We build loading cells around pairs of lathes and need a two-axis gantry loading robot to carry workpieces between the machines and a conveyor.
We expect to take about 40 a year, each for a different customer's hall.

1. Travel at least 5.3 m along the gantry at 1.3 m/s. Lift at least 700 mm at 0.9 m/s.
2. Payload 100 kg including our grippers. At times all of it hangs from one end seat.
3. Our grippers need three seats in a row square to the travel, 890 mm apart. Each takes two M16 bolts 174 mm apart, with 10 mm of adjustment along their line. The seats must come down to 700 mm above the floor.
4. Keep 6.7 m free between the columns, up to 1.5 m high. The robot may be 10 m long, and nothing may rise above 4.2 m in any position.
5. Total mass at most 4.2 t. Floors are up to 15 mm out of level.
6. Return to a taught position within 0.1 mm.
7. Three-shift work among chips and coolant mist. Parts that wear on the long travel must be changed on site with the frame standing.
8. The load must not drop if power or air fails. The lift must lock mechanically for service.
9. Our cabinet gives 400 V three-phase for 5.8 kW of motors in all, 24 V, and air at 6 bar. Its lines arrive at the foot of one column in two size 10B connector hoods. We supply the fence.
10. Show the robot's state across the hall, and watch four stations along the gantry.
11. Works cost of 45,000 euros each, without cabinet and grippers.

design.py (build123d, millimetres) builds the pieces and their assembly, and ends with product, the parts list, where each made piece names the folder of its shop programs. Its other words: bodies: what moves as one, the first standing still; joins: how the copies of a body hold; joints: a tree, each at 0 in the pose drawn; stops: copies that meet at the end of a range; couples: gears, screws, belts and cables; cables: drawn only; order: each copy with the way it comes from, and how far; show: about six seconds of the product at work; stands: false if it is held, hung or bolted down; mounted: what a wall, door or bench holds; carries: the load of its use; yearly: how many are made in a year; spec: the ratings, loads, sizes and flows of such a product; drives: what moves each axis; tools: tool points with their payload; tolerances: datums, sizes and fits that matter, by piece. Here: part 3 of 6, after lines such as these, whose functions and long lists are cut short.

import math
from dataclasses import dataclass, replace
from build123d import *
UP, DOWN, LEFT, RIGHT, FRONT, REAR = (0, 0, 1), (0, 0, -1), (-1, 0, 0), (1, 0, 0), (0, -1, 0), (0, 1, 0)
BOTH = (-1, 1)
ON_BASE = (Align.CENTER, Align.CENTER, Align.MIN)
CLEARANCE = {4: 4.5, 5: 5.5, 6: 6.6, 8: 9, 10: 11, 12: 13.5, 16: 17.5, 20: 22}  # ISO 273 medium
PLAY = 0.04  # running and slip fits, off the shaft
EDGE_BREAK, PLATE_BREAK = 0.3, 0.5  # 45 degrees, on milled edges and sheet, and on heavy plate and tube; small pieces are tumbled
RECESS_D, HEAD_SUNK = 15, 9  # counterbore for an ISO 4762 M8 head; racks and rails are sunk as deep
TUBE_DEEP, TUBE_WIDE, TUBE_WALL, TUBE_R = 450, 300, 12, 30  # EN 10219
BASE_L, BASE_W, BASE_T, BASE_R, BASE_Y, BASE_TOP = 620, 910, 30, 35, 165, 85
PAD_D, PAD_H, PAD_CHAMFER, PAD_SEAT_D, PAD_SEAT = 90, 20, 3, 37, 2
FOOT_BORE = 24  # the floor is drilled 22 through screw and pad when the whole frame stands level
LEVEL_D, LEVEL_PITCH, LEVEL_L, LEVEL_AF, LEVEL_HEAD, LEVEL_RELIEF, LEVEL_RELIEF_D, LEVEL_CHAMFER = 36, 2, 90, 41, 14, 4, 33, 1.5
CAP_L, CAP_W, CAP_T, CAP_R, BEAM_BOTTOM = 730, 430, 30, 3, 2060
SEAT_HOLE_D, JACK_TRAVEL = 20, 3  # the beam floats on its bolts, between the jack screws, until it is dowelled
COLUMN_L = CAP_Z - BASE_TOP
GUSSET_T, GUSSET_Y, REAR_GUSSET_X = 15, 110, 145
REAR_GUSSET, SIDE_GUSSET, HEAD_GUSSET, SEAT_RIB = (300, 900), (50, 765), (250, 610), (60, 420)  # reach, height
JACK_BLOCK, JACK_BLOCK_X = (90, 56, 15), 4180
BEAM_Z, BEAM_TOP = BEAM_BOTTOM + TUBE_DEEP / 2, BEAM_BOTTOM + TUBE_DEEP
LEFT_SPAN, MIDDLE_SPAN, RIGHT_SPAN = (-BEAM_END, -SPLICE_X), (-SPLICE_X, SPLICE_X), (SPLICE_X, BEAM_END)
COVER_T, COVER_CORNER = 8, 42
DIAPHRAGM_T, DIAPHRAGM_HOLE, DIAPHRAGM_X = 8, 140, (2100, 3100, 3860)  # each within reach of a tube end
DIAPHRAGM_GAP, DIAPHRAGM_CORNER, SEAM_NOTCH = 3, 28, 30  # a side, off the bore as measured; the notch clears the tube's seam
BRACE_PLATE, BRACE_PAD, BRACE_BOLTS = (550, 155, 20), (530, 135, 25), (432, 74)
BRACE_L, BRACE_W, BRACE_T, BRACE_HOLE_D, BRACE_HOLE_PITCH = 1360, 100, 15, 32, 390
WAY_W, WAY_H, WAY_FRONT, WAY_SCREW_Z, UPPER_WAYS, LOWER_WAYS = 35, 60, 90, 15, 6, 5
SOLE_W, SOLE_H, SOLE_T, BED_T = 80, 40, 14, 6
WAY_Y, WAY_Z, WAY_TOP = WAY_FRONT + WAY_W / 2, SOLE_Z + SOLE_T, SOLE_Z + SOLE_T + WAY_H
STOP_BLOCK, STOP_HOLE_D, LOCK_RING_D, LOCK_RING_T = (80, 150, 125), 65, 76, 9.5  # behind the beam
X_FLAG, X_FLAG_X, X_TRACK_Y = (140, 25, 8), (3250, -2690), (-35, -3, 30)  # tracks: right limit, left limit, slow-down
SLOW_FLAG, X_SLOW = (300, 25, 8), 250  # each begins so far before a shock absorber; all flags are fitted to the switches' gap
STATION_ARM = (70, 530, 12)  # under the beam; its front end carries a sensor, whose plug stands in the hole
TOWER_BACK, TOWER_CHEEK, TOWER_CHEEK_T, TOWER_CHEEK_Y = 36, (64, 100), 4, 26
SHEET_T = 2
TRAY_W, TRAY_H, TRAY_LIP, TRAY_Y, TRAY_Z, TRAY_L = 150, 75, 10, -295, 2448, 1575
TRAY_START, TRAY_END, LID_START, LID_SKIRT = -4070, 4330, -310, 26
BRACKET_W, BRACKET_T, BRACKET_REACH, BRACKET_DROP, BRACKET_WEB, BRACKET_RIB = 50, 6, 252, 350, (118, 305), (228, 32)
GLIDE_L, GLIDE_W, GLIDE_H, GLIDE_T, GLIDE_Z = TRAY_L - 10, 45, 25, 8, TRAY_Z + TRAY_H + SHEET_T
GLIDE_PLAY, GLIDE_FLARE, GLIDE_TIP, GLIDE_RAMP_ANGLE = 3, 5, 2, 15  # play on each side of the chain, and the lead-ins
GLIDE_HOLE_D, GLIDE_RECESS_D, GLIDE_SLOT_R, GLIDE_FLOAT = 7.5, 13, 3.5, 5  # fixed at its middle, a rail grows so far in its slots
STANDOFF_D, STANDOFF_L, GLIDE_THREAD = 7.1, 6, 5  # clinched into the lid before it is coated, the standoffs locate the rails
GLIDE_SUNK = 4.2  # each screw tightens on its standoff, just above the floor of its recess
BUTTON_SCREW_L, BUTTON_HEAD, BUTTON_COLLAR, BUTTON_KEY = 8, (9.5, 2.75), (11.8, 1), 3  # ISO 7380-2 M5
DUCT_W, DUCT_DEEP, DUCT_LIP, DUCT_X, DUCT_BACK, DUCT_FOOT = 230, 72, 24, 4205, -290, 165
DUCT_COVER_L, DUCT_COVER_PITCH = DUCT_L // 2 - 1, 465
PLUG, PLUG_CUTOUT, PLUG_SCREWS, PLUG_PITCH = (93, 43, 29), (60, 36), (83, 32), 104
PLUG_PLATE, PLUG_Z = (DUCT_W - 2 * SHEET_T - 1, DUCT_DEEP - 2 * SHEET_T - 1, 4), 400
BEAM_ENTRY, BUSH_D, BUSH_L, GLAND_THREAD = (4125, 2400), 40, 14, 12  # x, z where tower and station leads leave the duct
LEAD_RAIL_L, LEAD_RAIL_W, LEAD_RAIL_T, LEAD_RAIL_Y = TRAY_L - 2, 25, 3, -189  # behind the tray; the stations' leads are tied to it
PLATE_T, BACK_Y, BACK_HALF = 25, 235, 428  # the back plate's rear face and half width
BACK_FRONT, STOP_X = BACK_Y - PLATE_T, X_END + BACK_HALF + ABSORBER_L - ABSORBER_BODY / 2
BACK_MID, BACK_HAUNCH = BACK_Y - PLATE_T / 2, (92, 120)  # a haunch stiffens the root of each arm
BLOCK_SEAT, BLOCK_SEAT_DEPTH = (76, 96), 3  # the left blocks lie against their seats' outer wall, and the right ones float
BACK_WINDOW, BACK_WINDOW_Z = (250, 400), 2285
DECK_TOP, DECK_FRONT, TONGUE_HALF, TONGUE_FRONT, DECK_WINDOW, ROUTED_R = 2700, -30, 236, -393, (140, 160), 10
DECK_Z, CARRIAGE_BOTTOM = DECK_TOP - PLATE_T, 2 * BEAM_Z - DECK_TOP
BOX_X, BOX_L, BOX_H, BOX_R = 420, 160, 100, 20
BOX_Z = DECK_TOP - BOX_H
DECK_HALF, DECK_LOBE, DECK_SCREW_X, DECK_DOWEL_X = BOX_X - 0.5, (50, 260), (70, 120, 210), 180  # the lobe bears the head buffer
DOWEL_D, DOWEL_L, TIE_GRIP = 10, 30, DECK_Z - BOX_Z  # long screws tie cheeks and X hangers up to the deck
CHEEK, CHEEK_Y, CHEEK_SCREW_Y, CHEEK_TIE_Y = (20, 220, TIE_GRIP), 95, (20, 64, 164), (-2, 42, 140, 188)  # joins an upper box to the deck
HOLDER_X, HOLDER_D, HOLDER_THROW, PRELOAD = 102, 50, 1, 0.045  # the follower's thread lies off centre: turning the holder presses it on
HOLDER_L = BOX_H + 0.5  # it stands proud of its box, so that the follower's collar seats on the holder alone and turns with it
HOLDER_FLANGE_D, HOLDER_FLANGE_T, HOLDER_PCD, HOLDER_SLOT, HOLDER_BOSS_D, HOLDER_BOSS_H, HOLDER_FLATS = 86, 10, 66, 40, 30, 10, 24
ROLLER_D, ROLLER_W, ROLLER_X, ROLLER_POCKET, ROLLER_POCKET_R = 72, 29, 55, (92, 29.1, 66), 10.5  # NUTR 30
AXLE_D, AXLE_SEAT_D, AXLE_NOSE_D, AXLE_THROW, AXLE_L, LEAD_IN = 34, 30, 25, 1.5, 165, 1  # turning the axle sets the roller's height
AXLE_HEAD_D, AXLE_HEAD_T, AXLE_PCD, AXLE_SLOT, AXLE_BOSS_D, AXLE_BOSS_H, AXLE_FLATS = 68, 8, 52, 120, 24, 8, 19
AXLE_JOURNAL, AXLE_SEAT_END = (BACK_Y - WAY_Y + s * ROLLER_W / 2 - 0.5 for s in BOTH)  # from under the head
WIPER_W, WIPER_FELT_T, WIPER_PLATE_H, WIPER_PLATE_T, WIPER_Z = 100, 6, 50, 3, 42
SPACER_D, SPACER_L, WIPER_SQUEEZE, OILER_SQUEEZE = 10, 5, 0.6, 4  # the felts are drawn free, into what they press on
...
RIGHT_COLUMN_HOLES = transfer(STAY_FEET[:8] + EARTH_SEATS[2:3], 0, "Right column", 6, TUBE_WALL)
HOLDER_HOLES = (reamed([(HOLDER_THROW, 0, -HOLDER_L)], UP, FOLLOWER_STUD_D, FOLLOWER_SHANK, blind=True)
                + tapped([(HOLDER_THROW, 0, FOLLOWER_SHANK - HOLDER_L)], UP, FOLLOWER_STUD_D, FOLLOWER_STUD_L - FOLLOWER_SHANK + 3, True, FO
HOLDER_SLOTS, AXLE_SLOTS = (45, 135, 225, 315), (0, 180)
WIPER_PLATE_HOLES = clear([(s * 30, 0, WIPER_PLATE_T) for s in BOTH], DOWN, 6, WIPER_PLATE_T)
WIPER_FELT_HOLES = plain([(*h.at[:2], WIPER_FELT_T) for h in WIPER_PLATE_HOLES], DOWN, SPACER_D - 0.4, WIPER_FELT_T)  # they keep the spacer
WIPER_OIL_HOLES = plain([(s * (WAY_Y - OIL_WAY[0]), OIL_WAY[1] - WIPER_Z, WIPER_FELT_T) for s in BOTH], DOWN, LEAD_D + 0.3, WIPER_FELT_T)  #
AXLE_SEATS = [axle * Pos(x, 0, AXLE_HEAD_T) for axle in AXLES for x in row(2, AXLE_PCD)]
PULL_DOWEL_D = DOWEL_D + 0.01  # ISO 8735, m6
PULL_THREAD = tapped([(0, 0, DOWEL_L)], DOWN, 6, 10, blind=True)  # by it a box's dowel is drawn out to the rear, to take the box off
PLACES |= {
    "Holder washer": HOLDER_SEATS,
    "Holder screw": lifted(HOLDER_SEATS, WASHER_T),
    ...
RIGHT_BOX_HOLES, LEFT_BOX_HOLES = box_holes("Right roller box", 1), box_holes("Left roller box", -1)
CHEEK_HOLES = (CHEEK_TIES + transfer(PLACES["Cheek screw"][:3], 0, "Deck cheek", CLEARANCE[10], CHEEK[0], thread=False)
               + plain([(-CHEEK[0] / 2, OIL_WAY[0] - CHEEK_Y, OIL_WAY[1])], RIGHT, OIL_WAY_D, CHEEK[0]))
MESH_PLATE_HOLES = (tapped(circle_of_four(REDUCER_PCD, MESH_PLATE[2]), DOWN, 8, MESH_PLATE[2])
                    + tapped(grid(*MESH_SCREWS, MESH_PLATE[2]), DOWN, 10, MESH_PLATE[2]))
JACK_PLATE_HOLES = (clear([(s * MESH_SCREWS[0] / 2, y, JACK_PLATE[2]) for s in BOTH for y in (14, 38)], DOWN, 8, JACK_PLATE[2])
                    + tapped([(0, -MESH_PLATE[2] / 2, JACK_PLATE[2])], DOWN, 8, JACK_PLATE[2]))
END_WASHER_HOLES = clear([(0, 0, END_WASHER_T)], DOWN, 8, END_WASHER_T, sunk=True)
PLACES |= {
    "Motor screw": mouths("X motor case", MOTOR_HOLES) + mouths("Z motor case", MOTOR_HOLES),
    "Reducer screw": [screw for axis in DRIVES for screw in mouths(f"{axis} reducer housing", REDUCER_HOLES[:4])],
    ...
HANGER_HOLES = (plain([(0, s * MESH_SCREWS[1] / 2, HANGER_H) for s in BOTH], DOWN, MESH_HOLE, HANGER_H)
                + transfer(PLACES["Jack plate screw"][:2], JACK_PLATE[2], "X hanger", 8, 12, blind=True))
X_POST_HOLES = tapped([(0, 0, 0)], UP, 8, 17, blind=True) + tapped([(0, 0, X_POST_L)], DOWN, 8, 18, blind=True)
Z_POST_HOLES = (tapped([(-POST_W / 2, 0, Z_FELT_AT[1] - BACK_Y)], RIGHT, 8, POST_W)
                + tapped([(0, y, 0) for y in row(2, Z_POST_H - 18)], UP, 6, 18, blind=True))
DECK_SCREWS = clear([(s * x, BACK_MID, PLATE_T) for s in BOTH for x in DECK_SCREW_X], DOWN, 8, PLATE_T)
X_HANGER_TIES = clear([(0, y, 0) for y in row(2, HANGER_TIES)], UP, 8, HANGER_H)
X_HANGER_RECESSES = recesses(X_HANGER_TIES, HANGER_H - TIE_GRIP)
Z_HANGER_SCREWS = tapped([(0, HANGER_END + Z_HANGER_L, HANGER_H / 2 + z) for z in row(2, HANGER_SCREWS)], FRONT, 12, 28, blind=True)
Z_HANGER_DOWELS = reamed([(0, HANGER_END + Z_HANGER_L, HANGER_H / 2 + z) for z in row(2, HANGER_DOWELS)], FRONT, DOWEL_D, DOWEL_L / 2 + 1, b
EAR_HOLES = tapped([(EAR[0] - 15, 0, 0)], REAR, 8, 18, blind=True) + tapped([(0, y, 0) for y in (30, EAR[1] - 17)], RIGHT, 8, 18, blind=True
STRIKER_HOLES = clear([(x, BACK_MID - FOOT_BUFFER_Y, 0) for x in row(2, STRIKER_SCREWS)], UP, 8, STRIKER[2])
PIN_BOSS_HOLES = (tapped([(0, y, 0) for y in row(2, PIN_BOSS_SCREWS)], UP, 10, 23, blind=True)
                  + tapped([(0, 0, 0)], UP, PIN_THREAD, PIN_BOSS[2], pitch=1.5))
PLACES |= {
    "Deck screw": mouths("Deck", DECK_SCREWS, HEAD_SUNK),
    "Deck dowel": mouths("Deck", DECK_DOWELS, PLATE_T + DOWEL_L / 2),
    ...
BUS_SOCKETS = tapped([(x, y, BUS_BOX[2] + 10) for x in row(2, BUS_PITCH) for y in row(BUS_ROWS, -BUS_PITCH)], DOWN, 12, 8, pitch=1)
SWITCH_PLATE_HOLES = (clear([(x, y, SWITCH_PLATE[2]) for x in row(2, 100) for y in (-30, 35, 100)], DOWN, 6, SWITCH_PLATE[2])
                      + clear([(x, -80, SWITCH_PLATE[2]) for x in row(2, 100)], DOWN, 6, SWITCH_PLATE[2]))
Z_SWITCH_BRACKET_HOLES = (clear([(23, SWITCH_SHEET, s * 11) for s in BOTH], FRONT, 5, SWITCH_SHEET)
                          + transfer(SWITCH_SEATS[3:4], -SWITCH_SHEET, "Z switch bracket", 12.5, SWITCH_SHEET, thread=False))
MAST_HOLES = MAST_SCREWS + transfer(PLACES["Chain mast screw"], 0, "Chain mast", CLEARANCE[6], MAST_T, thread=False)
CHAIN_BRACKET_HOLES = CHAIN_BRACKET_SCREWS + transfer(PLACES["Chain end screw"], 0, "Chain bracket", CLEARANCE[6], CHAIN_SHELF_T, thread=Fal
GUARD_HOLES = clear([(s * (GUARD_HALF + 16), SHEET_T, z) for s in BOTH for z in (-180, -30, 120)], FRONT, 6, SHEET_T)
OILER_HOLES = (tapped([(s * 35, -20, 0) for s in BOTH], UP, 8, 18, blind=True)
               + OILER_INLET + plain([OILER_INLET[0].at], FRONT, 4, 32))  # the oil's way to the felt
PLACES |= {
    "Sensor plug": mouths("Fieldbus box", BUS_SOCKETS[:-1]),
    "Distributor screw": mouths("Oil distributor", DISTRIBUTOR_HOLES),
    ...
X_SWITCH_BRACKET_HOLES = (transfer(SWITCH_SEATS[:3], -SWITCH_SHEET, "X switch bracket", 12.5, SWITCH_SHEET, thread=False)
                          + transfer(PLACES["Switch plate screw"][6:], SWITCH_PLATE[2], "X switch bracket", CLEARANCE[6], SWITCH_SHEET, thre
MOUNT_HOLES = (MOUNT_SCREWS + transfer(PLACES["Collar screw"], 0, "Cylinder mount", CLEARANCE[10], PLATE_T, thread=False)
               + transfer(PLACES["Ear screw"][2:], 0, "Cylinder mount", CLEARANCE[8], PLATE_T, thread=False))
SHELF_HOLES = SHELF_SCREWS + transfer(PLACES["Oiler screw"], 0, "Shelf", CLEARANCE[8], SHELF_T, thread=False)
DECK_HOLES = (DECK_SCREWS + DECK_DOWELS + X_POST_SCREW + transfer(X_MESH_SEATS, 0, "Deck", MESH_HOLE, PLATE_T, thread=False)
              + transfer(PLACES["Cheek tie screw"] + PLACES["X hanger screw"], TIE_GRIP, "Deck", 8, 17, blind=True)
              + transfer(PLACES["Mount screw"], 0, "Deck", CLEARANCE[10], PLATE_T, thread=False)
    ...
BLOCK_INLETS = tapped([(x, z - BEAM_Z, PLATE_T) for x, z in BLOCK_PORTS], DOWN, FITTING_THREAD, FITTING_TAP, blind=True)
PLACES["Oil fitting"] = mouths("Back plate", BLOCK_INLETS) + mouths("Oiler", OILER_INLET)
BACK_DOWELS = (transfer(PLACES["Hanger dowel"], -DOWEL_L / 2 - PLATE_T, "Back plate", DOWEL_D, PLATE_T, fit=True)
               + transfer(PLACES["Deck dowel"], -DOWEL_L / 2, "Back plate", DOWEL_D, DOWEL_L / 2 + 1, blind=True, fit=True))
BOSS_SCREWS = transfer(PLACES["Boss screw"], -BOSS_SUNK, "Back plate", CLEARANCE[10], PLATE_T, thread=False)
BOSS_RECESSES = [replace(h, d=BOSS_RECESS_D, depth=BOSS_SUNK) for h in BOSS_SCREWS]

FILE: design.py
BACK_HOLES = (transfer(PLACES["Box screw"] + PLACES["Z hanger screw"], 0, "Back plate", CLEARANCE[12], PLATE_T, thread=False)
              + BOSS_SCREWS
              + transfer(PLACES["Block screw"] + PLACES["Shelf screw"], 0, "Back plate", CLEARANCE[8], PLATE_T, thread=False)
              + transfer(PLACES["Z post screw"], 0, "Back plate", CLEARANCE[6], PLATE_T, thread=False)
              + transfer(AXLES, 0, "Back plate", AXLE_D, PLATE_T, fit=True)
              + transfer(PLACES["Box dowel"], -DOWEL_L / 2 - PLATE_T, "Back plate", DOWEL_D, PLATE_T, fit=True) + BACK_DOWELS
              + transfer(PLACES["Deck screw"], PLATE_T - HEAD_SUNK, "Back plate", 8, 22, blind=True)
              + transfer(PLACES["Striker screw"], STRIKER[2], "Back plate", 8, 18, blind=True)
              + transfer(AXLE_SEATS, AXLE_HEAD_T, "Back plate", 6, PLATE_T)
              + transfer(PLACES["Guard screw"], SHEET_T, "Back plate", 6, PLATE_T)
              + transfer(PLACES["Unit screw"], 4, "Back plate", 6, PLATE_T)
              + transfer(PLACES["Switch bracket screw"], SWITCH_SHEET, "Back plate", 5, PLATE_T)
              + transfer(PLACES["Distributor screw"], DISTRIBUTOR[2], "Back plate", 5, PLATE_T)
              + BLOCK_INLETS + plain([h.at for h in BLOCK_INLETS], DOWN, LEAD_D, PLATE_T)
              + [Bore((x, PIN_Z - BEAM_Z, PLATE_T), DOWN, d, PLATE_T) for x, d in ((PIN_X, PIN_THREAD + 0.5), (PIN_LEAD_X, PIN_LEAD_HOLE))])
BLOCK_SEATS = [(x, z - BEAM_Z, 0) for z in BLOCK_Z for x in ((BLOCK_SEAT[0] - BLOCK_W) / 2 - RAIL_X, RAIL_X)]

# Ram and crossbar
FLANGE_SCREWS = [(x, s * FLANGE_SCREW_Y, FLANGE_T) for s in BOTH for x in (-105, -50, 50, 105)]
FLANGE_DOWELS = reamed([(s * 78, FLANGE_SCREW_Y, FLANGE_T) for s in BOTH], DOWN, DOWEL_D, FLANGE_T)
FOOT_FLANGE_HOLES = (clear(FLANGE_SCREWS, DOWN, 12, FLANGE_T) + FLANGE_DOWELS
                     + clear([(0, FOOT_BUFFER_Y - RAM_Y, 0)], UP, 10, FLANGE_T, sunk=True))
CROSSBAR_FLANGE_HOLES = tapped(FLANGE_SCREWS, DOWN, 12, FLANGE_T) + FLANGE_DOWELS
HEAD_SCREWS = (140, 90)
HEAD_FLANGE_HOLES = tapped(grid(*HEAD_SCREWS, FLANGE_T), DOWN, 12, FLANGE_T)

BUFFER_POST_HOLES = tapped([(0, 0, BUFFER_POST_L)], DOWN, 10, 20, blind=True) + tapped([(0, 0, 0)], UP, 10, 20, blind=True)
ARM_SCREWS = clear([(x, HEAD_T / 2, 0) for x in (-80, -20, 40)], UP, 8, ARM_T)
ARM_HOLES = ARM_SCREWS + transfer(PLACES["Chain arm screw"], 0, "Chain arm", CLEARANCE[6], ARM_T, thread=False)
Z_FLAG_HOLES = clear([(x, 0, Z_FLAG[2]) for x in row(2, Z_FLAG[0] - 40)], DOWN, 5, Z_FLAG[2], sunk=True)
VALVE_HOLES = clear([(0, s * 48, 6) for s in BOTH], DOWN, 6, 6)
VALVE_SOCKETS = tapped([(-VALVE[0] / 2 - 10, y, 45) for y in row(3, 22)], RIGHT, 12, 8, pitch=1)  # for the grippers' sensors
ROD_ARM_HOLES = tapped([(CYLINDER_X - RAM_W / 2 - ROD_PAD[2] - ROD_ARM[0] / 2, 0, ROD_ARM[2])], DOWN, 20, ROD_ARM[2], pitch=1.5)
STRIP_HOLES = clear([(x, 0, STRIP[2]) for x in row(4, 350)], DOWN, 4, STRIP[2], sunk=True)
CROSSBAR_HOLES = plain([(0, 0, BAR_H / 2)], DOWN, 40, BAR_WALL)  # the way for the grippers' hoses
PLACES |= {
    "Flange screw": mouths("Foot flange", FOOT_FLANGE_HOLES[:8]),
    "Flange dowel": mouths("Foot flange", FLANGE_DOWELS, DOWEL_L),
    "Post screw": mouths("Foot flange", FOOT_FLANGE_HOLES[-1:]),
    "Head screw": [PLACES["Head plate"][0] * Pos(p) for p in grid(*HEAD_SCREWS, HEAD_T)],
    "Arm screw": mouths("Chain arm", ARM_SCREWS),
    "Z flag screw": mouths("Z flag", Z_FLAG_HOLES),
    "Valve screw": mouths("Valve block", VALVE_HOLES),
    "Socket cap": mouths("Fieldbus box", BUS_SOCKETS[-1:]) + mouths("Valve block", VALVE_SOCKETS),
    "Strip screw": mouths("Sensor strip", STRIP_HOLES),
}
HEAD_PLATE_HOLES = (clear(grid(*HEAD_SCREWS, HEAD_T), DOWN, 12, HEAD_T) + transfer(PLACES["Z buffer"], 0, "Head plate", 10, HEAD_T)
                    + transfer(PLACES["Arm screw"], ARM_T, "Head plate", 8, 17, blind=True))
RAM_HOLES = (transfer(PLACES["Z flag screw"], Z_FLAG[2], "Ram tube", 5, RAM_WALL) + transfer(PLACES["Valve screw"], 6, "Ram tube", 6, RAM_WALL)
             + transfer(PLACES["Valve block"], 0, "Ram tube", VALVE_HOLE_D, RAM_WALL, thread=False)
             + transfer(PLACES["Cable bush"][1:2], 0, "Ram tube", BUSH_D, RAM_WALL, thread=False))
RAM_PIN_HOLES = plain([(PIN_X, -RAM_DEEP / 2, PIN_Z - RAM_FOOT - z) for z in PIN_STOPS], REAR, PIN_HOLE_D, RAM_WALL)
# The pads are drilled after welding, and the drill goes on through the wall
RAM_RUNOUTS = [runout for pad, holes in (("Rail pad", RAIL_PAD_HOLES), ("Rack pad", RACK_PAD_HOLES)) for h in holes
               for runout in transfer(mouths(pad, [h]), h.depth, "Ram tube", h.drill_d, RAM_WALL, thread=False)]
CROSSBAR_HOLES += transfer(PLACES["Strip screw"], STRIP[2], "Crossbar", 4, BAR_WALL)
# Both tubes are wider than a vise opens, and are screwed to the table through small vents
RAIL_PAD_VENTS, RACK_PAD_VENTS = (clear([(x, y, t + SHOULDER_H) for x in row(2, length - RAIL_PAD_TIE)], DOWN, 5, t + SHOULDER_H)
                                  for length, y, t in ((RAIL_L, 0, RAIL_PAD_T), (RACK_PAD_L, -RACK_SHOULDER_W / 2, RACK_PAD_T)))
RAM_VENTS = [vent for pad, holes, across in (("Rail pad", RAIL_PAD_VENTS, RAM_DEEP), ("Rack pad", RACK_PAD_VENTS, RAM_W))
             for vent in transfer(mouths(pad, holes), holes[0].depth, "Ram tube", CLEARANCE[5], across, thread=False)]
CROSSBAR_VENTS = clear([(-BAR_W / 2, y, 70) for y in row(2, 2 * BAR_WINDOW_PITCH)], RIGHT, 5, BAR_W)


# ---------------------------------------------------------------- features that many pieces share
def drill(holes):
    """Cuts these holes in the part that is being built. A blind hole ends in its drill's point."""
    kinds = {}
    for h in holes:
        kinds.setdefault(replace(h, at=None, along=None), []).append(aim(h.at, h.along))
    for h, places in kinds.items():
        with Locations(*places):
            Cylinder(h.d / 2, h.depth, align=ON_BASE, mode=Mode.SUBTRACT)
            if h.sink:
                Cone(h.sink / 2, h.d / 2, (h.sink - h.d) / 2, align=ON_BASE, mode=Mode.SUBTRACT)
            if h.blind:
                Cylinder(h.drill_d / 2, h.drill_depth, align=ON_BASE, mode=Mode.SUBTRACT)
            if h.blind and h.point:
                with Locations((0, 0, h.drill_depth)):
                    Cone(h.drill_d / 2, 0, h.point, align=ON_BASE, mode=Mode.SUBTRACT)


def barrel(d, z0, z1, mode=Mode.ADD):
    """A round step about z on the part that is being built."""
    with Locations((0, 0, z0)):
        Cylinder(d / 2, z1 - z0, align=ON_BASE, mode=mode)


def slab(w, h, r, z0, z1, mode=Mode.ADD):
    """A step with rounded corners about z on the part that is being built."""
    with BuildSketch(Plane.XY.offset(z0)) as outline:
        RectangleRounded(w, h, r)
    extrude(outline.sketch, z1 - z0, mode=mode)


def window(plane, size, r, depth):
    """An opening with rounded corners, from this face into the part that is being built."""
    with BuildSketch(plane) as opening:
        RectangleRounded(*size, r)
    extrude(opening.sketch, -depth, mode=Mode.SUBTRACT)


def plate(size, holes=(), r=0, opening=0):
    with BuildPart() as piece:
        with BuildSketch():
            RectangleRounded(size[0], size[1], r) if r else Rectangle(size[0], size[1])
            if opening:
                Circle(opening / 2, mode=Mode.SUBTRACT)
        extrude(amount=size[2])
        drill(holes)
    return piece.part


def bevelled(size, corner):
    with BuildPart() as piece:
        with BuildSketch() as outline:
            Rectangle(size[0], size[1])
            chamfer(outline.vertices(), corner)
        extrude(amount=size[2])
    return piece.part


def ring(outside, inside, z0, z1):
    with BuildPart() as piece:
        barrel(outside, z0, z1)
        barrel(inside, z0, z1, Mode.SUBTRACT)
    return piece.part


def gusset(size, t, land=8, snipe=0, holes=()):
    """A right-angled rib with blunt tips; its corner is sniped where a bead or a bend lies in it."""
    reach, height = size
    corner = [(0, snipe), (snipe, 0)] if snipe else [(0, 0)]
    with BuildPart() as piece:
        with BuildSketch():
            Polygon(*corner, (reach, 0), (reach, land), (land, height), (0, height), align=None)
        extrude(amount=t / 2, both=True)
        drill(holes)
    return piece.part


def hollow_section(plane, w, h, wall, r):
    with BuildSketch(plane) as section:
        RectangleRounded(w, h, r)
        RectangleRounded(w - 2 * wall, h - 2 * wall, r - wall, mode=Mode.SUBTRACT)
    return section.sketch


def fold_section(fold):
    near = [Vector(c) for c in fold.corners]
    lefts = [Vector(UP).cross((b - a).normalized()) * fold.t for a, b in zip(near, near[1:])]
    far = [p + shift for p, shift in zip(near, [lefts[0], *(a + b for a, b in zip(lefts, lefts[1:])), lefts[-1]])]
    with BuildSketch() as section:
        Polygon(*near, *far[::-1], align=None)
        for k in range(1, len(near) - 1):
            inner, outer = (far[k], near[k]) if lefts[k - 1].cross(lefts[k]).Z > 0 else (near[k], far[k])
            fillet(section.vertices().sort_by_distance(outer)[0], 2 * fold.t)
            fillet(section.vertices().sort_by_distance(inner)[0], fold.t)
    return section.sketch


def folded(fold, holes=()):
    with BuildPart() as piece:
        extrude(fold_section(fold), fold.length / 2, both=True)
        drill(holes)
    return piece.part


def large_folded(fold, holes=()):
    """Too large for the tumbler: both sides of its cut rim are broken by hand."""
    with BuildPart() as piece:
        extrude(fold_section(fold), fold.length / 2, both=True)
        rim = piece.faces().filter_by(Axis.Z) + piece.faces().filter_by(lambda face: math.isclose(face.area, fold.t * fold.length))
        chamfer(rim.edges().filter_by(lambda edge: not math.isclose(edge.length, fold.t)), EDGE_BREAK)
        drill(holes)
    return piece.part


def gear_section(module, teeth, backlash, z=0):
    """Involute teeth, the first of them on +x."""
    pitch_r, pressure = module * teeth / 2, math.radians(PRESSURE_ANGLE)
    base, tip, root = pitch_r * math.cos(pressure), pitch_r + module, pitch_r - 1.25 * module
    start = max(base, root)
    radii = [start + (tip - start) * (k / 4) ** 1.5 for k in range(5)]

    def flank(r, tooth, side):
        roll = math.acos(min(base / r, 1))
        half = (math.pi * module / 2 - backlash) / (2 * pitch_r) + math.tan(pressure) - pressure - math.tan(roll) + roll
        angle = 2 * math.pi * tooth / teeth + side * half
        return (r * math.cos(angle), r * math.sin(angle))

    with BuildSketch(Plane.XY.offset(z)) as section:
        with BuildLine():
            for k in range(teeth):
                for side in BOTH:
                    Spline(*[flank(r, k, side) for r in radii])
                    if root < base:
                        Line(flank(root, k, side), flank(base, k, side))
                RadiusArc(flank(tip, k, -1), flank(tip, k, 1), -tip)
                RadiusArc(flank(root, k, 1), flank(root, k + 1, -1), -root)
        make_face()
    return section.sketch


# ---------------------------------------------------------------- made pieces: feet, columns, beam
def make_levelling_pad():
    """Centred by the levelling screw."""
    with BuildPart() as pad:
        barrel(PAD_D, 0, PAD_H)
        chamfer(pad.edges().sort_by(Axis.Z)[-1], PAD_CHAMFER)
        barrel(PAD_SEAT_D, PAD_H - PAD_SEAT, PAD_H, Mode.SUBTRACT)
        barrel(FOOT_BORE, 0, PAD_H, Mode.SUBTRACT)
    return pad.part


def make_levelling_screw():
    """Hollow: it guides the drill for its anchor rod."""
    with BuildPart() as screw:
        barrel(LEVEL_D, 0, LEVEL_L - LEVEL_RELIEF)
        chamfer(screw.edges().sort_by(Axis.Z)[0], LEVEL_CHAMFER)
        barrel(LEVEL_RELIEF_D, LEVEL_L - LEVEL_RELIEF, LEVEL_L)
        with BuildSketch(Plane.XY.offset(LEVEL_L)):
            RegularPolygon(LEVEL_AF / 2, 6, major_radius=False)
        extrude(amount=LEVEL_HEAD)
        barrel(FOOT_BORE, 0, LEVEL_L + LEVEL_HEAD, Mode.SUBTRACT)
    return screw.part


def make_base_plate():
    with BuildPart() as base:
        with BuildSketch(), Locations((0, BASE_Y)):
            RectangleRounded(BASE_L, BASE_W, BASE_R)
        extrude(amount=BASE_T)
        drill(BASE_HOLES)
    return base.part


def column_tube(holes):
    with BuildPart() as tube:
        extrude(hollow_section(Plane.XY, TUBE_DEEP, TUBE_WIDE, TUBE_WALL, TUBE_R), COLUMN_L)
        drill(holes)
    return tube.part


def make_left_column():
    return column_tube([])


def make_right_column():
    return column_tube(RIGHT_COLUMN_HOLES)


def make_rear_gusset():
    return gusset(REAR_GUSSET, GUSSET_T, snipe=12)


def make_side_gusset():
    return gusset(SIDE_GUSSET, GUSSET_T, snipe=12)


def make_head_gusset():
    return gusset(HEAD_GUSSET, GUSSET_T, snipe=12)


def make_seat_rib():
    return gusset(SEAT_RIB, GUSSET_T)


def make_end_rib():
    return gusset(SEAT_RIB, GUSSET_T, holes=END_RIB_HOLES)


def make_column_cap():
    return plate((CAP_L, CAP_W, CAP_T), CAP_HOLES + SEAT_DOWELS, r=CAP_R)


def make_beam_seat():
    return plate((CAP_L, CAP_W - 2 * JACK_TRAVEL, CAP_T), SEAT_BOLTS + SEAT_DOWELS, r=CAP_R)


def make_jack_block():
    """Its screw shifts the beam across the column before the joint is dowelled."""
    return plate(JACK_BLOCK, JACK_BLOCK_HOLES, r=5)


def beam_tube(span, holes):
    with BuildPart() as tube:
        extrude(hollow_section(Plane.YZ, TUBE_WIDE, TUBE_DEEP, TUBE_WALL, TUBE_R), (span[1] - span[0]) / 2, both=True)
        drill(holes)
    return tube.part


def make_left_beam():
    return beam_tube(LEFT_SPAN, LEFT_BEAM_HOLES + LEFT_SOLE_HOLES)


def make_middle_beam():
    return beam_tube(MIDDLE_SPAN, MIDDLE_BEAM_HOLES + MIDDLE_SOLE_HOLES)


def make_right_beam():
    return beam_tube(RIGHT_SPAN, RIGHT_BEAM_HOLES + RIGHT_SOLE_HOLES)


def make_diaphragm():
    """Stands on the floor of the beam's bore, astride the tube's seam."""
    w, h = (side - 2 * (TUBE_WALL + DIAPHRAGM_GAP) for side in (TUBE_WIDE, TUBE_DEEP))
    with BuildPart() as wall:
        add(bevelled((w, h, DIAPHRAGM_T), DIAPHRAGM_CORNER))
        Hole(DIAPHRAGM_HOLE / 2)
        with Locations((0, -h / 2)):
            Hole(SEAM_NOTCH / 2)
    return wall.part


def make_end_cover():
    """Laps half of the tube's wall; its bevelled corners vent the tube."""
    return bevelled((TUBE_WIDE - TUBE_WALL, TUBE_DEEP - TUBE_WALL, COVER_T), COVER_CORNER)


def make_brace_pad():
    return plate(BRACE_PAD, BRACE_PAD_HOLES, r=5)


def make_brace_plate():
    return plate(BRACE_PLATE, BRACE_PLATE_HOLES, r=5)


def make_brace_bar():
    long, short = (BRACE_L + BRACE_W) / 2, (BRACE_L - BRACE_W) / 2
    with BuildPart() as bar:
        with BuildSketch():
            Polygon((-long, -BRACE_W / 2), (long, -BRACE_W / 2), (short, BRACE_W / 2), (-short, BRACE_W / 2), align=None)
        extrude(amount=BRACE_T / 2, both=True)
        drill(BRACE_BAR_HOLES)
    return bar.part


def angle_bar(w, h, t, length, holes):
    """Its heel lies on the x axis."""
    with BuildPart() as bar:
        with BuildSketch(Plane.YZ):
            Polygon((0, 0), (w, 0), (w, t), (t, t), (t, h), (0, h), align=None)
        extrude(amount=length / 2, both=True)
        drill(holes)
    return bar.part


def sole_bar(length, holes):
    """Guideway and rack stand on its floor, and the guideway is screwed to its shoulder."""
    return angle_bar(SOLE_W, SOLE_H, SOLE_T, length, sum(holes.values(), recesses(holes["Sole screw"])))


def make_sole_bar():
    return sole_bar(WAY_L, SOLE_HOLES["Sole bar"])


def make_half_sole_bar():
    return sole_bar(WAY_L / 2, SOLE_HOLES["Half sole bar"])


def make_stop_block():
    return plate(STOP_BLOCK, STOP_BLOCK_HOLES)


def make_x_flag():
    return plate(X_FLAG, X_FLAG_HOLES)


def make_slow_flag():
    return plate(SLOW_FLAG, SLOW_FLAG_HOLES)


def make_station_arm():
    return plate(STATION_ARM, STATION_ARM_HOLES)


def make_tower_bracket():
    return folded(TOWER_BRACKET, TOWER_BRACKET_HOLES)


def make_tower_cheek():
    return gusset(TOWER_CHEEK, TOWER_CHEEK_T, snipe=8)


# ---------------------------------------------------------------- made pieces: tray and duct
def make_bracket_strap():
    return large_folded(STRAP, STRAP_HOLES)


def make_bracket_web():
    """A gusset that runs on as a rib under the tray."""
    (reach, drop), (rib_reach, rib_drop), snipe = BRACKET_WEB, BRACKET_RIB, BRACKET_T + 2
    with BuildPart() as web:
        with BuildSketch():
            Polygon((0, snipe), (snipe, 0), (rib_reach, 0), (rib_reach, rib_drop), (reach, rib_drop), (snipe, drop), (0, drop), align=None)
        extrude(amount=BRACKET_T / 2, both=True)
    return web.part


def make_open_tray():
    return large_folded(TRAY)


def make_anchor_tray():
    return large_folded(TRAY, ANCHOR_TRAY_HOLES)


def make_covered_tray():
    return large_folded(TRAY, COVERED_TRAY_HOLES)


def make_end_tray():
    """Its floor opens into the duct."""
    over_duct = (DUCT_BACK - TRAY_Y - 33, 0, DUCT_X - TRAY_END + END_TRAY.length / 2)
    with BuildPart() as tray:
        add(large_folded(END_TRAY, END_TRAY_HOLES))
        window(Plane(over_duct, RIGHT, FRONT), (58, DUCT_W - 20), WINDOW_R, SHEET_T)
    return tray.part


def make_tray_end():
    return plate((TRAY_W, TRAY_H, SHEET_T), r=2 * SHEET_T)


def make_tray_lug():
    return folded(LUG, LUG_HOLES)


def make_tray_lid():
    return large_folded(LID, LID_HOLES + LID_GLIDE_HOLES)


def make_glide_rail():
    """The chain's side links run on its floor and are guided by its wall. Both ends are ramped, so that one piece serves both sides."""
    end, ramp = GLIDE_L / 2, (GLIDE_H - GLIDE_TIP) / math.tan(math.radians(GLIDE_RAMP_ANGLE))
    fixed, *sliding = sorted(GLIDE_HOLES, key=lambda hole: abs(hole.at[0]))
    with BuildPart() as rail:
        add(angle_bar(GLIDE_W, GLIDE_H, GLIDE_T, GLIDE_L, [fixed, replace(fixed, d=GLIDE_RECESS_D, depth=GLIDE_SUNK)]))
        chamfer(rail.edges().filter_by(Axis.X).group_by(Axis.Z)[-1].sort_by(Axis.Y)[-1], GLIDE_FLARE)
        with BuildSketch(Plane.XZ):
            Polygon((end, GLIDE_TIP), (end, GLIDE_H), (end - ramp, GLIDE_H), align=None)
            mirror(about=Plane.YZ)
        extrude(amount=GLIDE_W, dir=REAR, mode=Mode.SUBTRACT)
        for hole in sliding:
            for width, depth in ((GLIDE_RECESS_D, GLIDE_SUNK), (GLIDE_HOLE_D, GLIDE_T)):
                window(Plane(hole.at, RIGHT, UP), (width + 2 * GLIDE_FLOAT, width), GLIDE_SLOT_R, depth)
    return rail.part


def make_end_lid():
    return large_folded(END_LID, END_LID_HOLES)


def make_lead_rail():
    return angle_bar(LEAD_RAIL_W, LEAD_RAIL_W, LEAD_RAIL_T, LEAD_RAIL_L, LEAD_RAIL_HOLES)


def make_duct_stay():
    return folded(STAY, STAY_HOLES)


def make_lower_duct():
    return large_folded(LOWER_DUCT, LOWER_DUCT_HOLES)


def make_connector_plate():
    with BuildPart() as shelf:
        add(plate(PLUG_PLATE, PLUG_PLATE_HOLES, r=2 * SHEET_T))
        for x in row(2, PLUG_PITCH):
            window(Plane((x, 0, PLUG_PLATE[2]), RIGHT, UP), PLUG_CUTOUT, 3, PLUG_PLATE[2])
    return shelf.part


def make_upper_duct():
    return large_folded(UPPER_DUCT, UPPER_DUCT_HOLES)


def make_duct_cover():
    with BuildPart() as cover:
        slab(DUCT_W, DUCT_COVER_L, SHEET_T, 0, SHEET_T)
        chamfer(cover.edges().filter_by(Plane.XY), EDGE_BREAK)
        drill(DUCT_COVER_HOLES)
    return cover.part


# ---------------------------------------------------------------- made pieces: carriage
def make_back_plate():
    """An H on its side: each of the four arms carries a roller box."""
    end, top, arm, seat = BOX_X + BOX_L, DECK_TOP - BEAM_Z, BOX_Z - BEAM_Z, DECK_Z - BEAM_Z
    notch, tip, root = BOX_X + ROUTED_R, BACK_HALF + BACK_HAUNCH[0], arm - BACK_HAUNCH[1]
    half = [(end, -top), (end, -arm), (tip, -arm), (BACK_HALF, -root), (BACK_HALF, root), (tip, arm), (end, arm), (end, top), (notch, top), (notch, seat)]
    with BuildPart() as back:
        with BuildSketch() as outline:
            Polygon(*half, *[(-x, y) for x, y in half[::-1]], align=None)
            fillet(outline.vertices(), ROUTED_R)
        extrude(amount=PLATE_T)
        window(Plane((0, BACK_WINDOW_Z - BEAM_Z, PLATE_T), RIGHT, UP), BACK_WINDOW, 40, PLATE_T)
        window(Plane((BACK_SLOT_AT[0], BACK_SLOT_AT[1] - BEAM_Z, PLATE_T), RIGHT, UP), BACK_SLOT, ROUTED_R, PLATE_T)
        window(Plane((REGULATOR_AT[0], BACK_SLOT_AT[1] - BEAM_Z, PLATE_T), RIGHT, UP), (SMALL_SLOT[0], BACK_SLOT[1]), ROUTED_R, PLATE_T)
        for seat in BLOCK_SEATS:
            window(Plane(seat, RIGHT, DOWN), BLOCK_SEAT, ROUTED_R, BLOCK_SEAT_DEPTH)
        drill(BACK_HOLES + BOSS_RECESSES)
    return back.part


def make_pin_boss():
    """Carries the service pin up to the ram's wall."""
    return plate(PIN_BOSS, PIN_BOSS_HOLES)


def make_striker_pad():
    return plate(STRIKER, STRIKER_HOLES)

def make_deck():
    left, right = CYLINDER_X - MOUNT[0] / 2 - ROUTED_R, CYLINDER_X + MOUNT[0] / 2 + ROUTED_R
    lobe, lobe_rear = DECK_LOBE
    with BuildPart() as deck:
        with BuildSketch() as outline:
            Polygon((-TONGUE_HALF, TONGUE_FRONT), (TONGUE_HALF, TONGUE_FRONT), (TONGUE_HALF, DECK_FRONT), (DECK_HALF, DECK_FRONT), (DECK_HALF, BACK_Y),
                    (right, BACK_Y), (right, MOUNT_Y), (left, MOUNT_Y), (left, BACK_Y),
                    (lobe, BACK_Y), (lobe, lobe_rear), (-lobe, lobe_rear), (-lobe, BACK_Y),
                    (-DECK_HALF, BACK_Y), (-DECK_HALF, DECK_FRONT), (-TONGUE_HALF, DECK_FRONT), align=None)
            fillet(outline.vertices(), ROUTED_R)
        extrude(amount=PLATE_T)
        for at, size in ((X_DRIVE_AT[:2], DECK_WINDOW), (MOTOR_SLOT_AT, SMALL_SLOT[::-1]), (CHAIN_SLOT_AT, SMALL_SLOT)):
            window(Plane((*at, PLATE_T), RIGHT, UP), size, ROUTED_R, PLATE_T)
        drill(DECK_HOLES + recesses(DECK_SCREWS))
    return deck.part


def make_deck_cheek():
    return plate(CHEEK, CHEEK_HOLES)


def make_shelf():
    """Each lobe carries an oiler."""
    inner, outer, front = OILER_X - OILER[0] / 2, OILER_X + OILER[0] / 2, OILER_Y - OILER[1] / 2
    half = [(inner, SHELF_FRONT), (inner, front), (outer, front), (outer, SHELF_FRONT), (BOX_X - 1, SHELF_FRONT), (BOX_X - 1, BACK_FRONT),
            (SHELF_NOTCH[0], BACK_FRONT), SHELF_NOTCH]
    with BuildPart() as shelf:
        with BuildSketch() as outline:
            Polygon(*half, *[(-x, y) for x, y in half[::-1]], align=None)
            fillet(outline.vertices().filter_by_position(Axis.Y, front - 1, BACK_FRONT - 1), OILER_R)
        extrude(amount=SHELF_T)
        drill(SHELF_HOLES)
    return shelf.part


def make_cylinder_mount():
    return plate(MOUNT, MOUNT_HOLES)


def make_mount_ear():
    return gusset(EAR, EAR_T, land=20, holes=EAR_HOLES)


def hanger(t, length, holes):
    with BuildPart() as bar:
        with Locations((0, HANGER_END + length / 2, 0)):
            Box(t, length, HANGER_H, align=ON_BASE)
        drill(HANGER_HOLES + holes)
    return bar.part


def make_x_hanger():
    return hanger(X_HANGER_T, X_HANGER_L, X_HANGER_TIES + X_HANGER_RECESSES)


def make_z_hanger():
    return hanger(Z_HANGER_T, Z_HANGER_L, Z_HANGER_SCREWS + Z_HANGER_DOWELS)


def make_x_felt_post():
    return plate((POST_W, POST_W, X_POST_L), X_POST_HOLES)


def make_z_felt_post():
    return plate((POST_W, Z_POST_H, Z_POST_L), Z_POST_HOLES)


def roller_box(hand, holes):
    with BuildPart() as box:
        with BuildSketch() as outline:
            with Locations((hand * BOX_L / 2, (DECK_FRONT + BACK_FRONT) / 2)):
                Rectangle(BOX_L, BACK_FRONT - DECK_FRONT)
            fillet(outline.vertices().group_by(Axis.Y)[0], BOX_R)
        extrude(amount=BOX_H)
        window(Plane((hand * ROLLER_X, WAY_Y, 0), RIGHT, DOWN), ROLLER_POCKET[:2], ROLLER_POCKET_R, ROLLER_POCKET[2])
        drill(holes)
    return box.part


def make_right_roller_box():
    return roller_box(1, RIGHT_BOX_HOLES)


def make_left_roller_box():
    return roller_box(-1, LEFT_BOX_HOLES)


def spanner_boss(d, flats, z, height):
    """By this the eccentric that is being built is turned."""
    with BuildSketch(Plane.XY.offset(z)) as boss:
        Circle(d / 2)
        Rectangle(d, flats, mode=Mode.INTERSECT)
    extrude(boss.sketch, height)


def curved_slots(pcd, angles, span, width, t):
    """For the screws that clamp the flange of the eccentric that is being built."""
    with BuildSketch() as slots:
        for angle in angles:
            with BuildLine(mode=Mode.PRIVATE):
                way = CenterArc((0, 0), pcd / 2, angle - span / 2, span)
            SlotArc(way, width)
    extrude(slots.sketch, t, dir=UP, mode=Mode.SUBTRACT)


def make_roller_holder():
    with BuildPart() as holder:
        barrel(HOLDER_D - PLAY, -HOLDER_L, 0)
        chamfer(holder.edges().sort_by(Axis.Z)[0], LEAD_IN)
        barrel(HOLDER_FLANGE_D, 0, HOLDER_FLANGE_T)
        spanner_boss(HOLDER_BOSS_D, HOLDER_FLATS, HOLDER_FLANGE_T, HOLDER_BOSS_H)
        curved_slots(HOLDER_PCD, HOLDER_SLOTS, HOLDER_SLOT, CLEARANCE[8], HOLDER_FLANGE_T)
        drill(HOLDER_HOLES)
    return holder.part


def make_roller_axle():
    """Carries a yoke roller on an eccentric seat, and is the pilot of its box on the back plate."""
    with BuildPart() as axle:
        barrel(AXLE_NOSE_D - PLAY, -AXLE_L, -AXLE_SEAT_END)
        chamfer(axle.edges().sort_by(Axis.Z)[0], LEAD_IN)
        with Locations((AXLE_THROW, 0, -AXLE_SEAT_END)):
            Cylinder((AXLE_SEAT_D - PLAY) / 2, ROLLER_W, align=ON_BASE)
        barrel(AXLE_D - PLAY, -AXLE_JOURNAL, 0)
        barrel(AXLE_HEAD_D, 0, AXLE_HEAD_T)
        spanner_boss(AXLE_BOSS_D, AXLE_FLATS, AXLE_HEAD_T, AXLE_BOSS_H)
        curved_slots(AXLE_PCD, AXLE_SLOTS, AXLE_SLOT, CLEARANCE[6], AXLE_HEAD_T)
    return axle.part


def make_wiper_felt():
    way = WAY_TOP - BOX_Z - WIPER_Z
    with BuildPart() as felt:
        with BuildSketch():
            with Locations((0, WIPER_PLATE_H / 2)):
                Rectangle(WIPER_W - 14, WIPER_PLATE_H / 2 - way + 22, align=(Align.CENTER, Align.MAX))
            with Locations((0, way - WIPER_SQUEEZE)):
                Rectangle(WAY_W - 2 * WIPER_SQUEEZE, WAY_H, align=(Align.CENTER, Align.MAX), mode=Mode.SUBTRACT)
        extrude(amount=WIPER_FELT_T)
        drill(WIPER_FELT_HOLES + WIPER_OIL_HOLES)
    return felt.part


def make_wiper_plate():
    return plate((WIPER_W, WIPER_PLATE_H, WIPER_PLATE_T), WIPER_PLATE_HOLES, r=3)


def make_oiler():
    """Holds a felt round the three tracks of the lower guideway."""
    with BuildPart() as oiler:
        slab(OILER[0], OILER[1], OILER_R, 0, OILER[2])
        window(Plane((0, WAY_Y - OILER_Y, OILER[2]), RIGHT, UP), OILER_POCKET[:2], OILER_POCKET_R, OILER_POCKET[2])
        drill(OILER_HOLES)
    return oiler.part


def make_mesh_plate():
    return plate(MESH_PLATE, MESH_PLATE_HOLES, opening=SPIGOT_D)


def make_jack_plate():
    with BuildPart() as jack:
        with BuildSketch(), Locations((0, JACK_PLATE[1] / 2 - MESH_PLATE[2] - 4)):
            RectangleRounded(JACK_PLATE[0], JACK_PLATE[1], 4)
        extrude(amount=JACK_PLATE[2])
        drill(JACK_PLATE_HOLES)
    return jack.part


def pinion(module, teeth):
    with BuildPart() as wheel:
        extrude(gear_section(module, teeth, BACKLASH), PINION_FACE, dir=UP)
        barrel(PINION_HUB_D, PINION_FACE, PINION_L)
        fillet(wheel.edges().filter_by(GeomType.CIRCLE).group_by(SortBy.RADIUS)[0].sort_by(Axis.Z)[0], PINION_HUB_R)
        drill([Bore((0, 0, PINION_L), DOWN, SHAFT_D, PINION_L, sink=SHAFT_D + 2 * LEAD_IN)])
        Box(KEYWAY_TOP, KEY[0], PINION_L, align=(Align.MIN, Align.CENTER, Align.MIN), mode=Mode.SUBTRACT)
    return wheel.part


def make_x_pinion():
    return pinion(X_RACK.module, X_TEETH)


def make_z_pinion():
    return pinion(Z_RACK.module, Z_TEETH)


def make_end_washer():
    with BuildPart() as disc:
        barrel(END_WASHER_D, 0, END_WASHER_T)
        drill(END_WASHER_HOLES)
    return disc.part


def make_switch_plate():
    return plate(SWITCH_PLATE, SWITCH_PLATE_HOLES, r=4)


def make_x_switch_bracket():
    return folded(X_SWITCH_BRACKET, X_SWITCH_BRACKET_HOLES)


def make_z_switch_bracket():
    return folded(Z_SWITCH_BRACKET, Z_SWITCH_BRACKET_HOLES)


def make_chain_bracket():
    with BuildPart() as bracket:
        add(folded(CHAIN_BRACKET, CHAIN_BRACKET_HOLES))
        window(Plane((BRACKET_SLOT_X + TONGUE_HALF, 0, 0), RIGHT, REAR), BRACKET_SLOT, WINDOW_R, CHAIN_SHELF_T)
    return bracket.part


def make_chain_rib():
    (reach, depth), (run, rise), snipe = CHAIN_RIB, CHAIN_RIB_TAPER, CHAIN_SHELF_T + 2
    with BuildPart() as rib:
        with BuildSketch():
            Polygon((0, snipe), (snipe, 0), (reach, 0), (reach, depth - rise), (reach - run, depth), (0, depth), align=None)
        extrude(amount=CHAIN_SHELF_T / 2, both=True)
    return rib.part


def make_chain_mast():
    return large_folded(MAST, MAST_HOLES)


def make_mast_gusset():
    return gusset(MAST_GUSSET, MAST_T, land=4, snipe=8)


def make_guard():
    return large_folded(GUARD, GUARD_HOLES)


# ---------------------------------------------------------------- made pieces: ram and crossbar
def make_ram_tube():
    with BuildPart() as tube:
        extrude(hollow_section(Plane.XY, RAM_W, RAM_DEEP, RAM_WALL, RAM_R), RAM_L)
        for z in RAM_SLOT_Z:
            window(Plane((0, -RAM_DEEP / 2, z), RIGHT, FRONT), RAM_SLOT, WINDOW_R, RAM_WALL)
        window(Plane((RAM_W / 2, 0, RAM_WINDOW_Z), REAR, RIGHT), RAM_WINDOW, WINDOW_R, RAM_WALL)
        drill(RAM_HOLES + RAM_VENTS + RAM_RUNOUTS + RAM_PIN_HOLES)
    return tube.part


def nosed_plate(width, nose, front, rear, t, holes):
    """A flange of the ram with a nose for a buffer."""
    with BuildPart() as flange:
        with BuildSketch() as outline:
            with Locations((0, (front + rear) / 2)):
                Rectangle(width, rear - front)
            Rectangle(nose, RAM_Y - NOSE_FRONT, align=(Align.CENTER, Align.MAX))
            fillet(outline.vertices(), ROUTED_R)
            Circle(FLANGE_HOLE / 2, mode=Mode.SUBTRACT)
        extrude(amount=t)
        drill(holes)
    return flange.part


def make_foot_flange():
    return nosed_plate(FLANGE_W, FOOT_NOSE_W, -FLANGE_L / 2, FLANGE_L / 2, FLANGE_T, FOOT_FLANGE_HOLES)


def make_head_plate():
    return nosed_plate(RAM_W, HEAD_NOSE_W, -RAM_DEEP / 2, ARM_Y - RAM_Y, HEAD_T, HEAD_PLATE_HOLES)


def make_head_flange():
    return plate((RAM_W, RAM_DEEP, FLANGE_T), HEAD_FLANGE_HOLES, r=RAM_R, opening=FLANGE_HOLE)


def make_rail_pad():
    """A frame with a rebate for a rail along each side."""
    with BuildPart() as pad:
        Box(RAIL_L, RAIL_PAD_W, RAIL_PAD_T, align=ON_BASE)
        Box(RAIL_L, 2 * RAIL_X - RAIL_W, RAIL_PAD_T + SHOULDER_H, align=ON_BASE)
        window(Plane.XY.offset(RAIL_PAD_T + SHOULDER_H), (RAIL_L - 2 * RAIL_PAD_TIE, RAIL_PAD_OPENING), WINDOW_R, RAIL_PAD_T + SHOULDER_H)
        drill(RAIL_PAD_HOLES + RAIL_PAD_VENTS)
    return pad.part


def make_rack_pad():
    """The rack's back lies against the shoulder, on y = 0."""
    with BuildPart() as pad:
        with Locations((0, -RACK_SHOULDER_W, 0)):
            Box(RACK_PAD_L, RACK_PAD_W, RACK_PAD_T, align=(Align.CENTER, Align.MIN, Align.MIN))
            Box(RACK_PAD_L, RACK_SHOULDER_W, RACK_PAD_T + SHOULDER_H, align=(Align.CENTER, Align.MIN, Align.MIN))
        drill(RACK_PAD_HOLES + RACK_PAD_VENTS)
    return pad.part


def make_z_flag():
    return plate(Z_FLAG, Z_FLAG_HOLES)


def make_buffer_post():
    with BuildPart() as post:
        barrel(FOOT_BUFFER_D, 0, BUFFER_POST_L)
        drill(BUFFER_POST_HOLES)
    return post.part


def make_chain_arm():
    left, right = Z_CHAIN_X - Z_CHAIN.width / 2, Z_CHAIN_X + Z_CHAIN.width / 2
    top, foot = ARM_TOP - HEAD_Z, Z_CHAIN_ENDS[1] - HEAD_Z
    with BuildPart() as arm:
        with BuildSketch() as outline:
            Polygon((left, foot), (right, foot), (right, -4), (ARM_RIGHT, -4), (ARM_RIGHT, top), (right, top), (right - top, 0), (left, 0), align=None)
            fillet(outline.vertices(), 6)
        extrude(amount=ARM_T)
        drill(ARM_HOLES)
    return arm.part


def make_rod_pad():
    return plate(ROD_PAD, r=6)


def make_rod_arm():
    return plate(ROD_ARM, ROD_ARM_HOLES)


def make_rod_gusset():
    return gusset(ROD_GUSSET, RIB_T, snipe=10)


def make_crossbar():
    with BuildPart() as bar:
        extrude(hollow_section(Plane.XZ, BAR_W, BAR_H, BAR_WALL, BAR_R), BAR_L / 2, both=True)
        for y in row(3, BAR_WINDOW_PITCH):
            window(Plane((-BAR_W / 2, y, 0), REAR, LEFT), BAR_WINDOW, WINDOW_R, BAR_WALL)
        drill(CROSSBAR_HOLES + CROSSBAR_VENTS)
    return bar.part


def make_crossbar_end():
    return bevelled(BAR_END, BAR_END_CORNER)


def make_neck():
    with BuildPart() as neck:
        extrude(hollow_section(Plane.XY, NECK_W, NECK_L, BAR_WALL, BAR_R), NECK_H)
    return neck.part


def make_neck_web():
    half = [(NECK_W / 2, 0), (NECK_WEB_W / 2, NECK_H - RIB_T), (NECK_WEB_W / 2, NECK_H)]
    with BuildPart() as web:
        with BuildSketch():
            Polygon(*half, *[(-x, y) for x, y in half[::-1]], align=None)
        extrude(amount=RIB_T)
    return web.part


def make_crossbar_rib():
    start = NECK_L / 2 + RIB_T
    reach = BAR_L / 2 - start - 10
    with BuildPart() as rib:
        with BuildSketch():
            Polygon((0, 0), (reach, 0), (reach, 5), (FLANGE_L / 2 - start, NECK_H), (0, NECK_H), align=None)
            with Locations(RIB_SLOT_AT):
                SlotOverall(*RIB_SLOT, mode=Mode.SUBTRACT)
        extrude(amount=RIB_T / 2, both=True)
    return rib.part


def make_crossbar_flange():
    return plate((FLANGE_W, FLANGE_L, FLANGE_T), CROSSBAR_FLANGE_HOLES, r=ROUTED_R, opening=FLANGE_HOLE)


def make_gripper_tab():
    with BuildPart() as tab:
        with BuildSketch():
            RectangleRounded(TAB[0], TAB[1], 6)
            with GridLocations(TAB_SLOT_PITCH, 0, 2, 1):
                SlotOverall(*TAB_SLOT, mode=Mode.SUBTRACT)
        extrude(amount=TAB[2])
    return tab.part


def make_sensor_strip():
    """A bare bar; the part sensors that clamp to it come with the grippers."""
    return plate(STRIP, STRIP_HOLES)


# ---------------------------------------------------------------- bought pieces: fasteners
CAP_HEAD = {4: 7, 5: 8.5, 6: 10, 8: 13, 10: 16, 12: 18}
HEX_KEY = {4: 3, 5: 4, 6: 5, 8: 6, 10: 8, 12: 10}
HEX_HEAD = {8: (13, 5.3), 10: (16, 6.4), 16: (24, 10), 20: (30, 12.5)}


def hexagon(af, z0, z1, mode=Mode.ADD):
    with BuildSketch(Plane.XY.offset(z0)) as outline:
        RegularPolygon(af / 2, 6, major_radius=False)
    extrude(outline.sketch, z1 - z0, mode=mode)


def make_cap_screw(d, length):
    with BuildPart() as screw:
        barrel(d, -length, 0)
        barrel(CAP_HEAD[d], 0, d)
        hexagon(HEX_KEY[d], 0.45 * d, d, Mode.SUBTRACT)
    return screw.part


def make_sunk_screw(d, length):
    with BuildPart() as screw:
        barrel(d, -length, 0)
        Cone(d / 2, 1.12 * d, 0.62 * d, align=(Align.CENTER, Align.CENTER, Align.MAX))
        hexagon(0.6 * d, -0.44 * d, 0, Mode.SUBTRACT)
    return screw.part


def make_set_screw(d, length):
    with BuildPart() as screw:
        barrel(d, -length, 0)
        hexagon(d / 2, -0.75 * d, 0, Mode.SUBTRACT)
    return screw.part


def make_hex_bolt(d, length):
    with BuildPart() as bolt:
        barrel(d, -length, 0)
        hexagon(HEX_HEAD[d][0], 0, HEX_HEAD[d][1])
    return bolt.part


def make_tapping_screw():
    with BuildPart() as screw:
        barrel(8, 0, 3.5)
        fillet(screw.edges().sort_by(Axis.Z)[-1], 1.4)
        barrel(4.2, -3.4, 0)
        with Locations((0, 0, -9.5)):
            Cone(0.4, 2.1, 6.1, align=ON_BASE)
    return screw.part


def make_button_screw():
    (head_d, head_h), (collar_d, collar_t) = BUTTON_HEAD, BUTTON_COLLAR
    with BuildPart() as screw:
        barrel(head_d, 0, head_h)
        fillet(screw.edges().sort_by(Axis.Z)[-1], head_h / 2)
        barrel(collar_d, 0, collar_t)
        barrel(GLIDE_THREAD, -BUTTON_SCREW_L, 0)
        hexagon(BUTTON_KEY, collar_t, head_h, Mode.SUBTRACT)
    return screw.part


def make_nut(d, af, height):
    with BuildPart() as nut:
        hexagon(af, 0, height)
        barrel(d, 0, height, Mode.SUBTRACT)
    return nut.part


def make_washer(bore, outside, t):
    return ring(outside, bore, 0, t)


def make_pin(d, z0, z1):
    with BuildPart() as pin:
        barrel(d, z0, z1)
        chamfer(pin.edges().filter_by(GeomType.CIRCLE), 1)
    return pin.part


def make_pull_dowel():
    with BuildPart() as dowel:
        add(make_pin(PULL_DOWEL_D, 0, DOWEL_L))
        drill(PULL_THREAD)
    return dowel.part


def make_shaft_key():
    with BuildPart() as key:
        with BuildSketch(Plane.YZ):
            SlotOverall(KEY[2], KEY[0], rotation=90)
        extrude(amount=KEY[1])
    return key.part
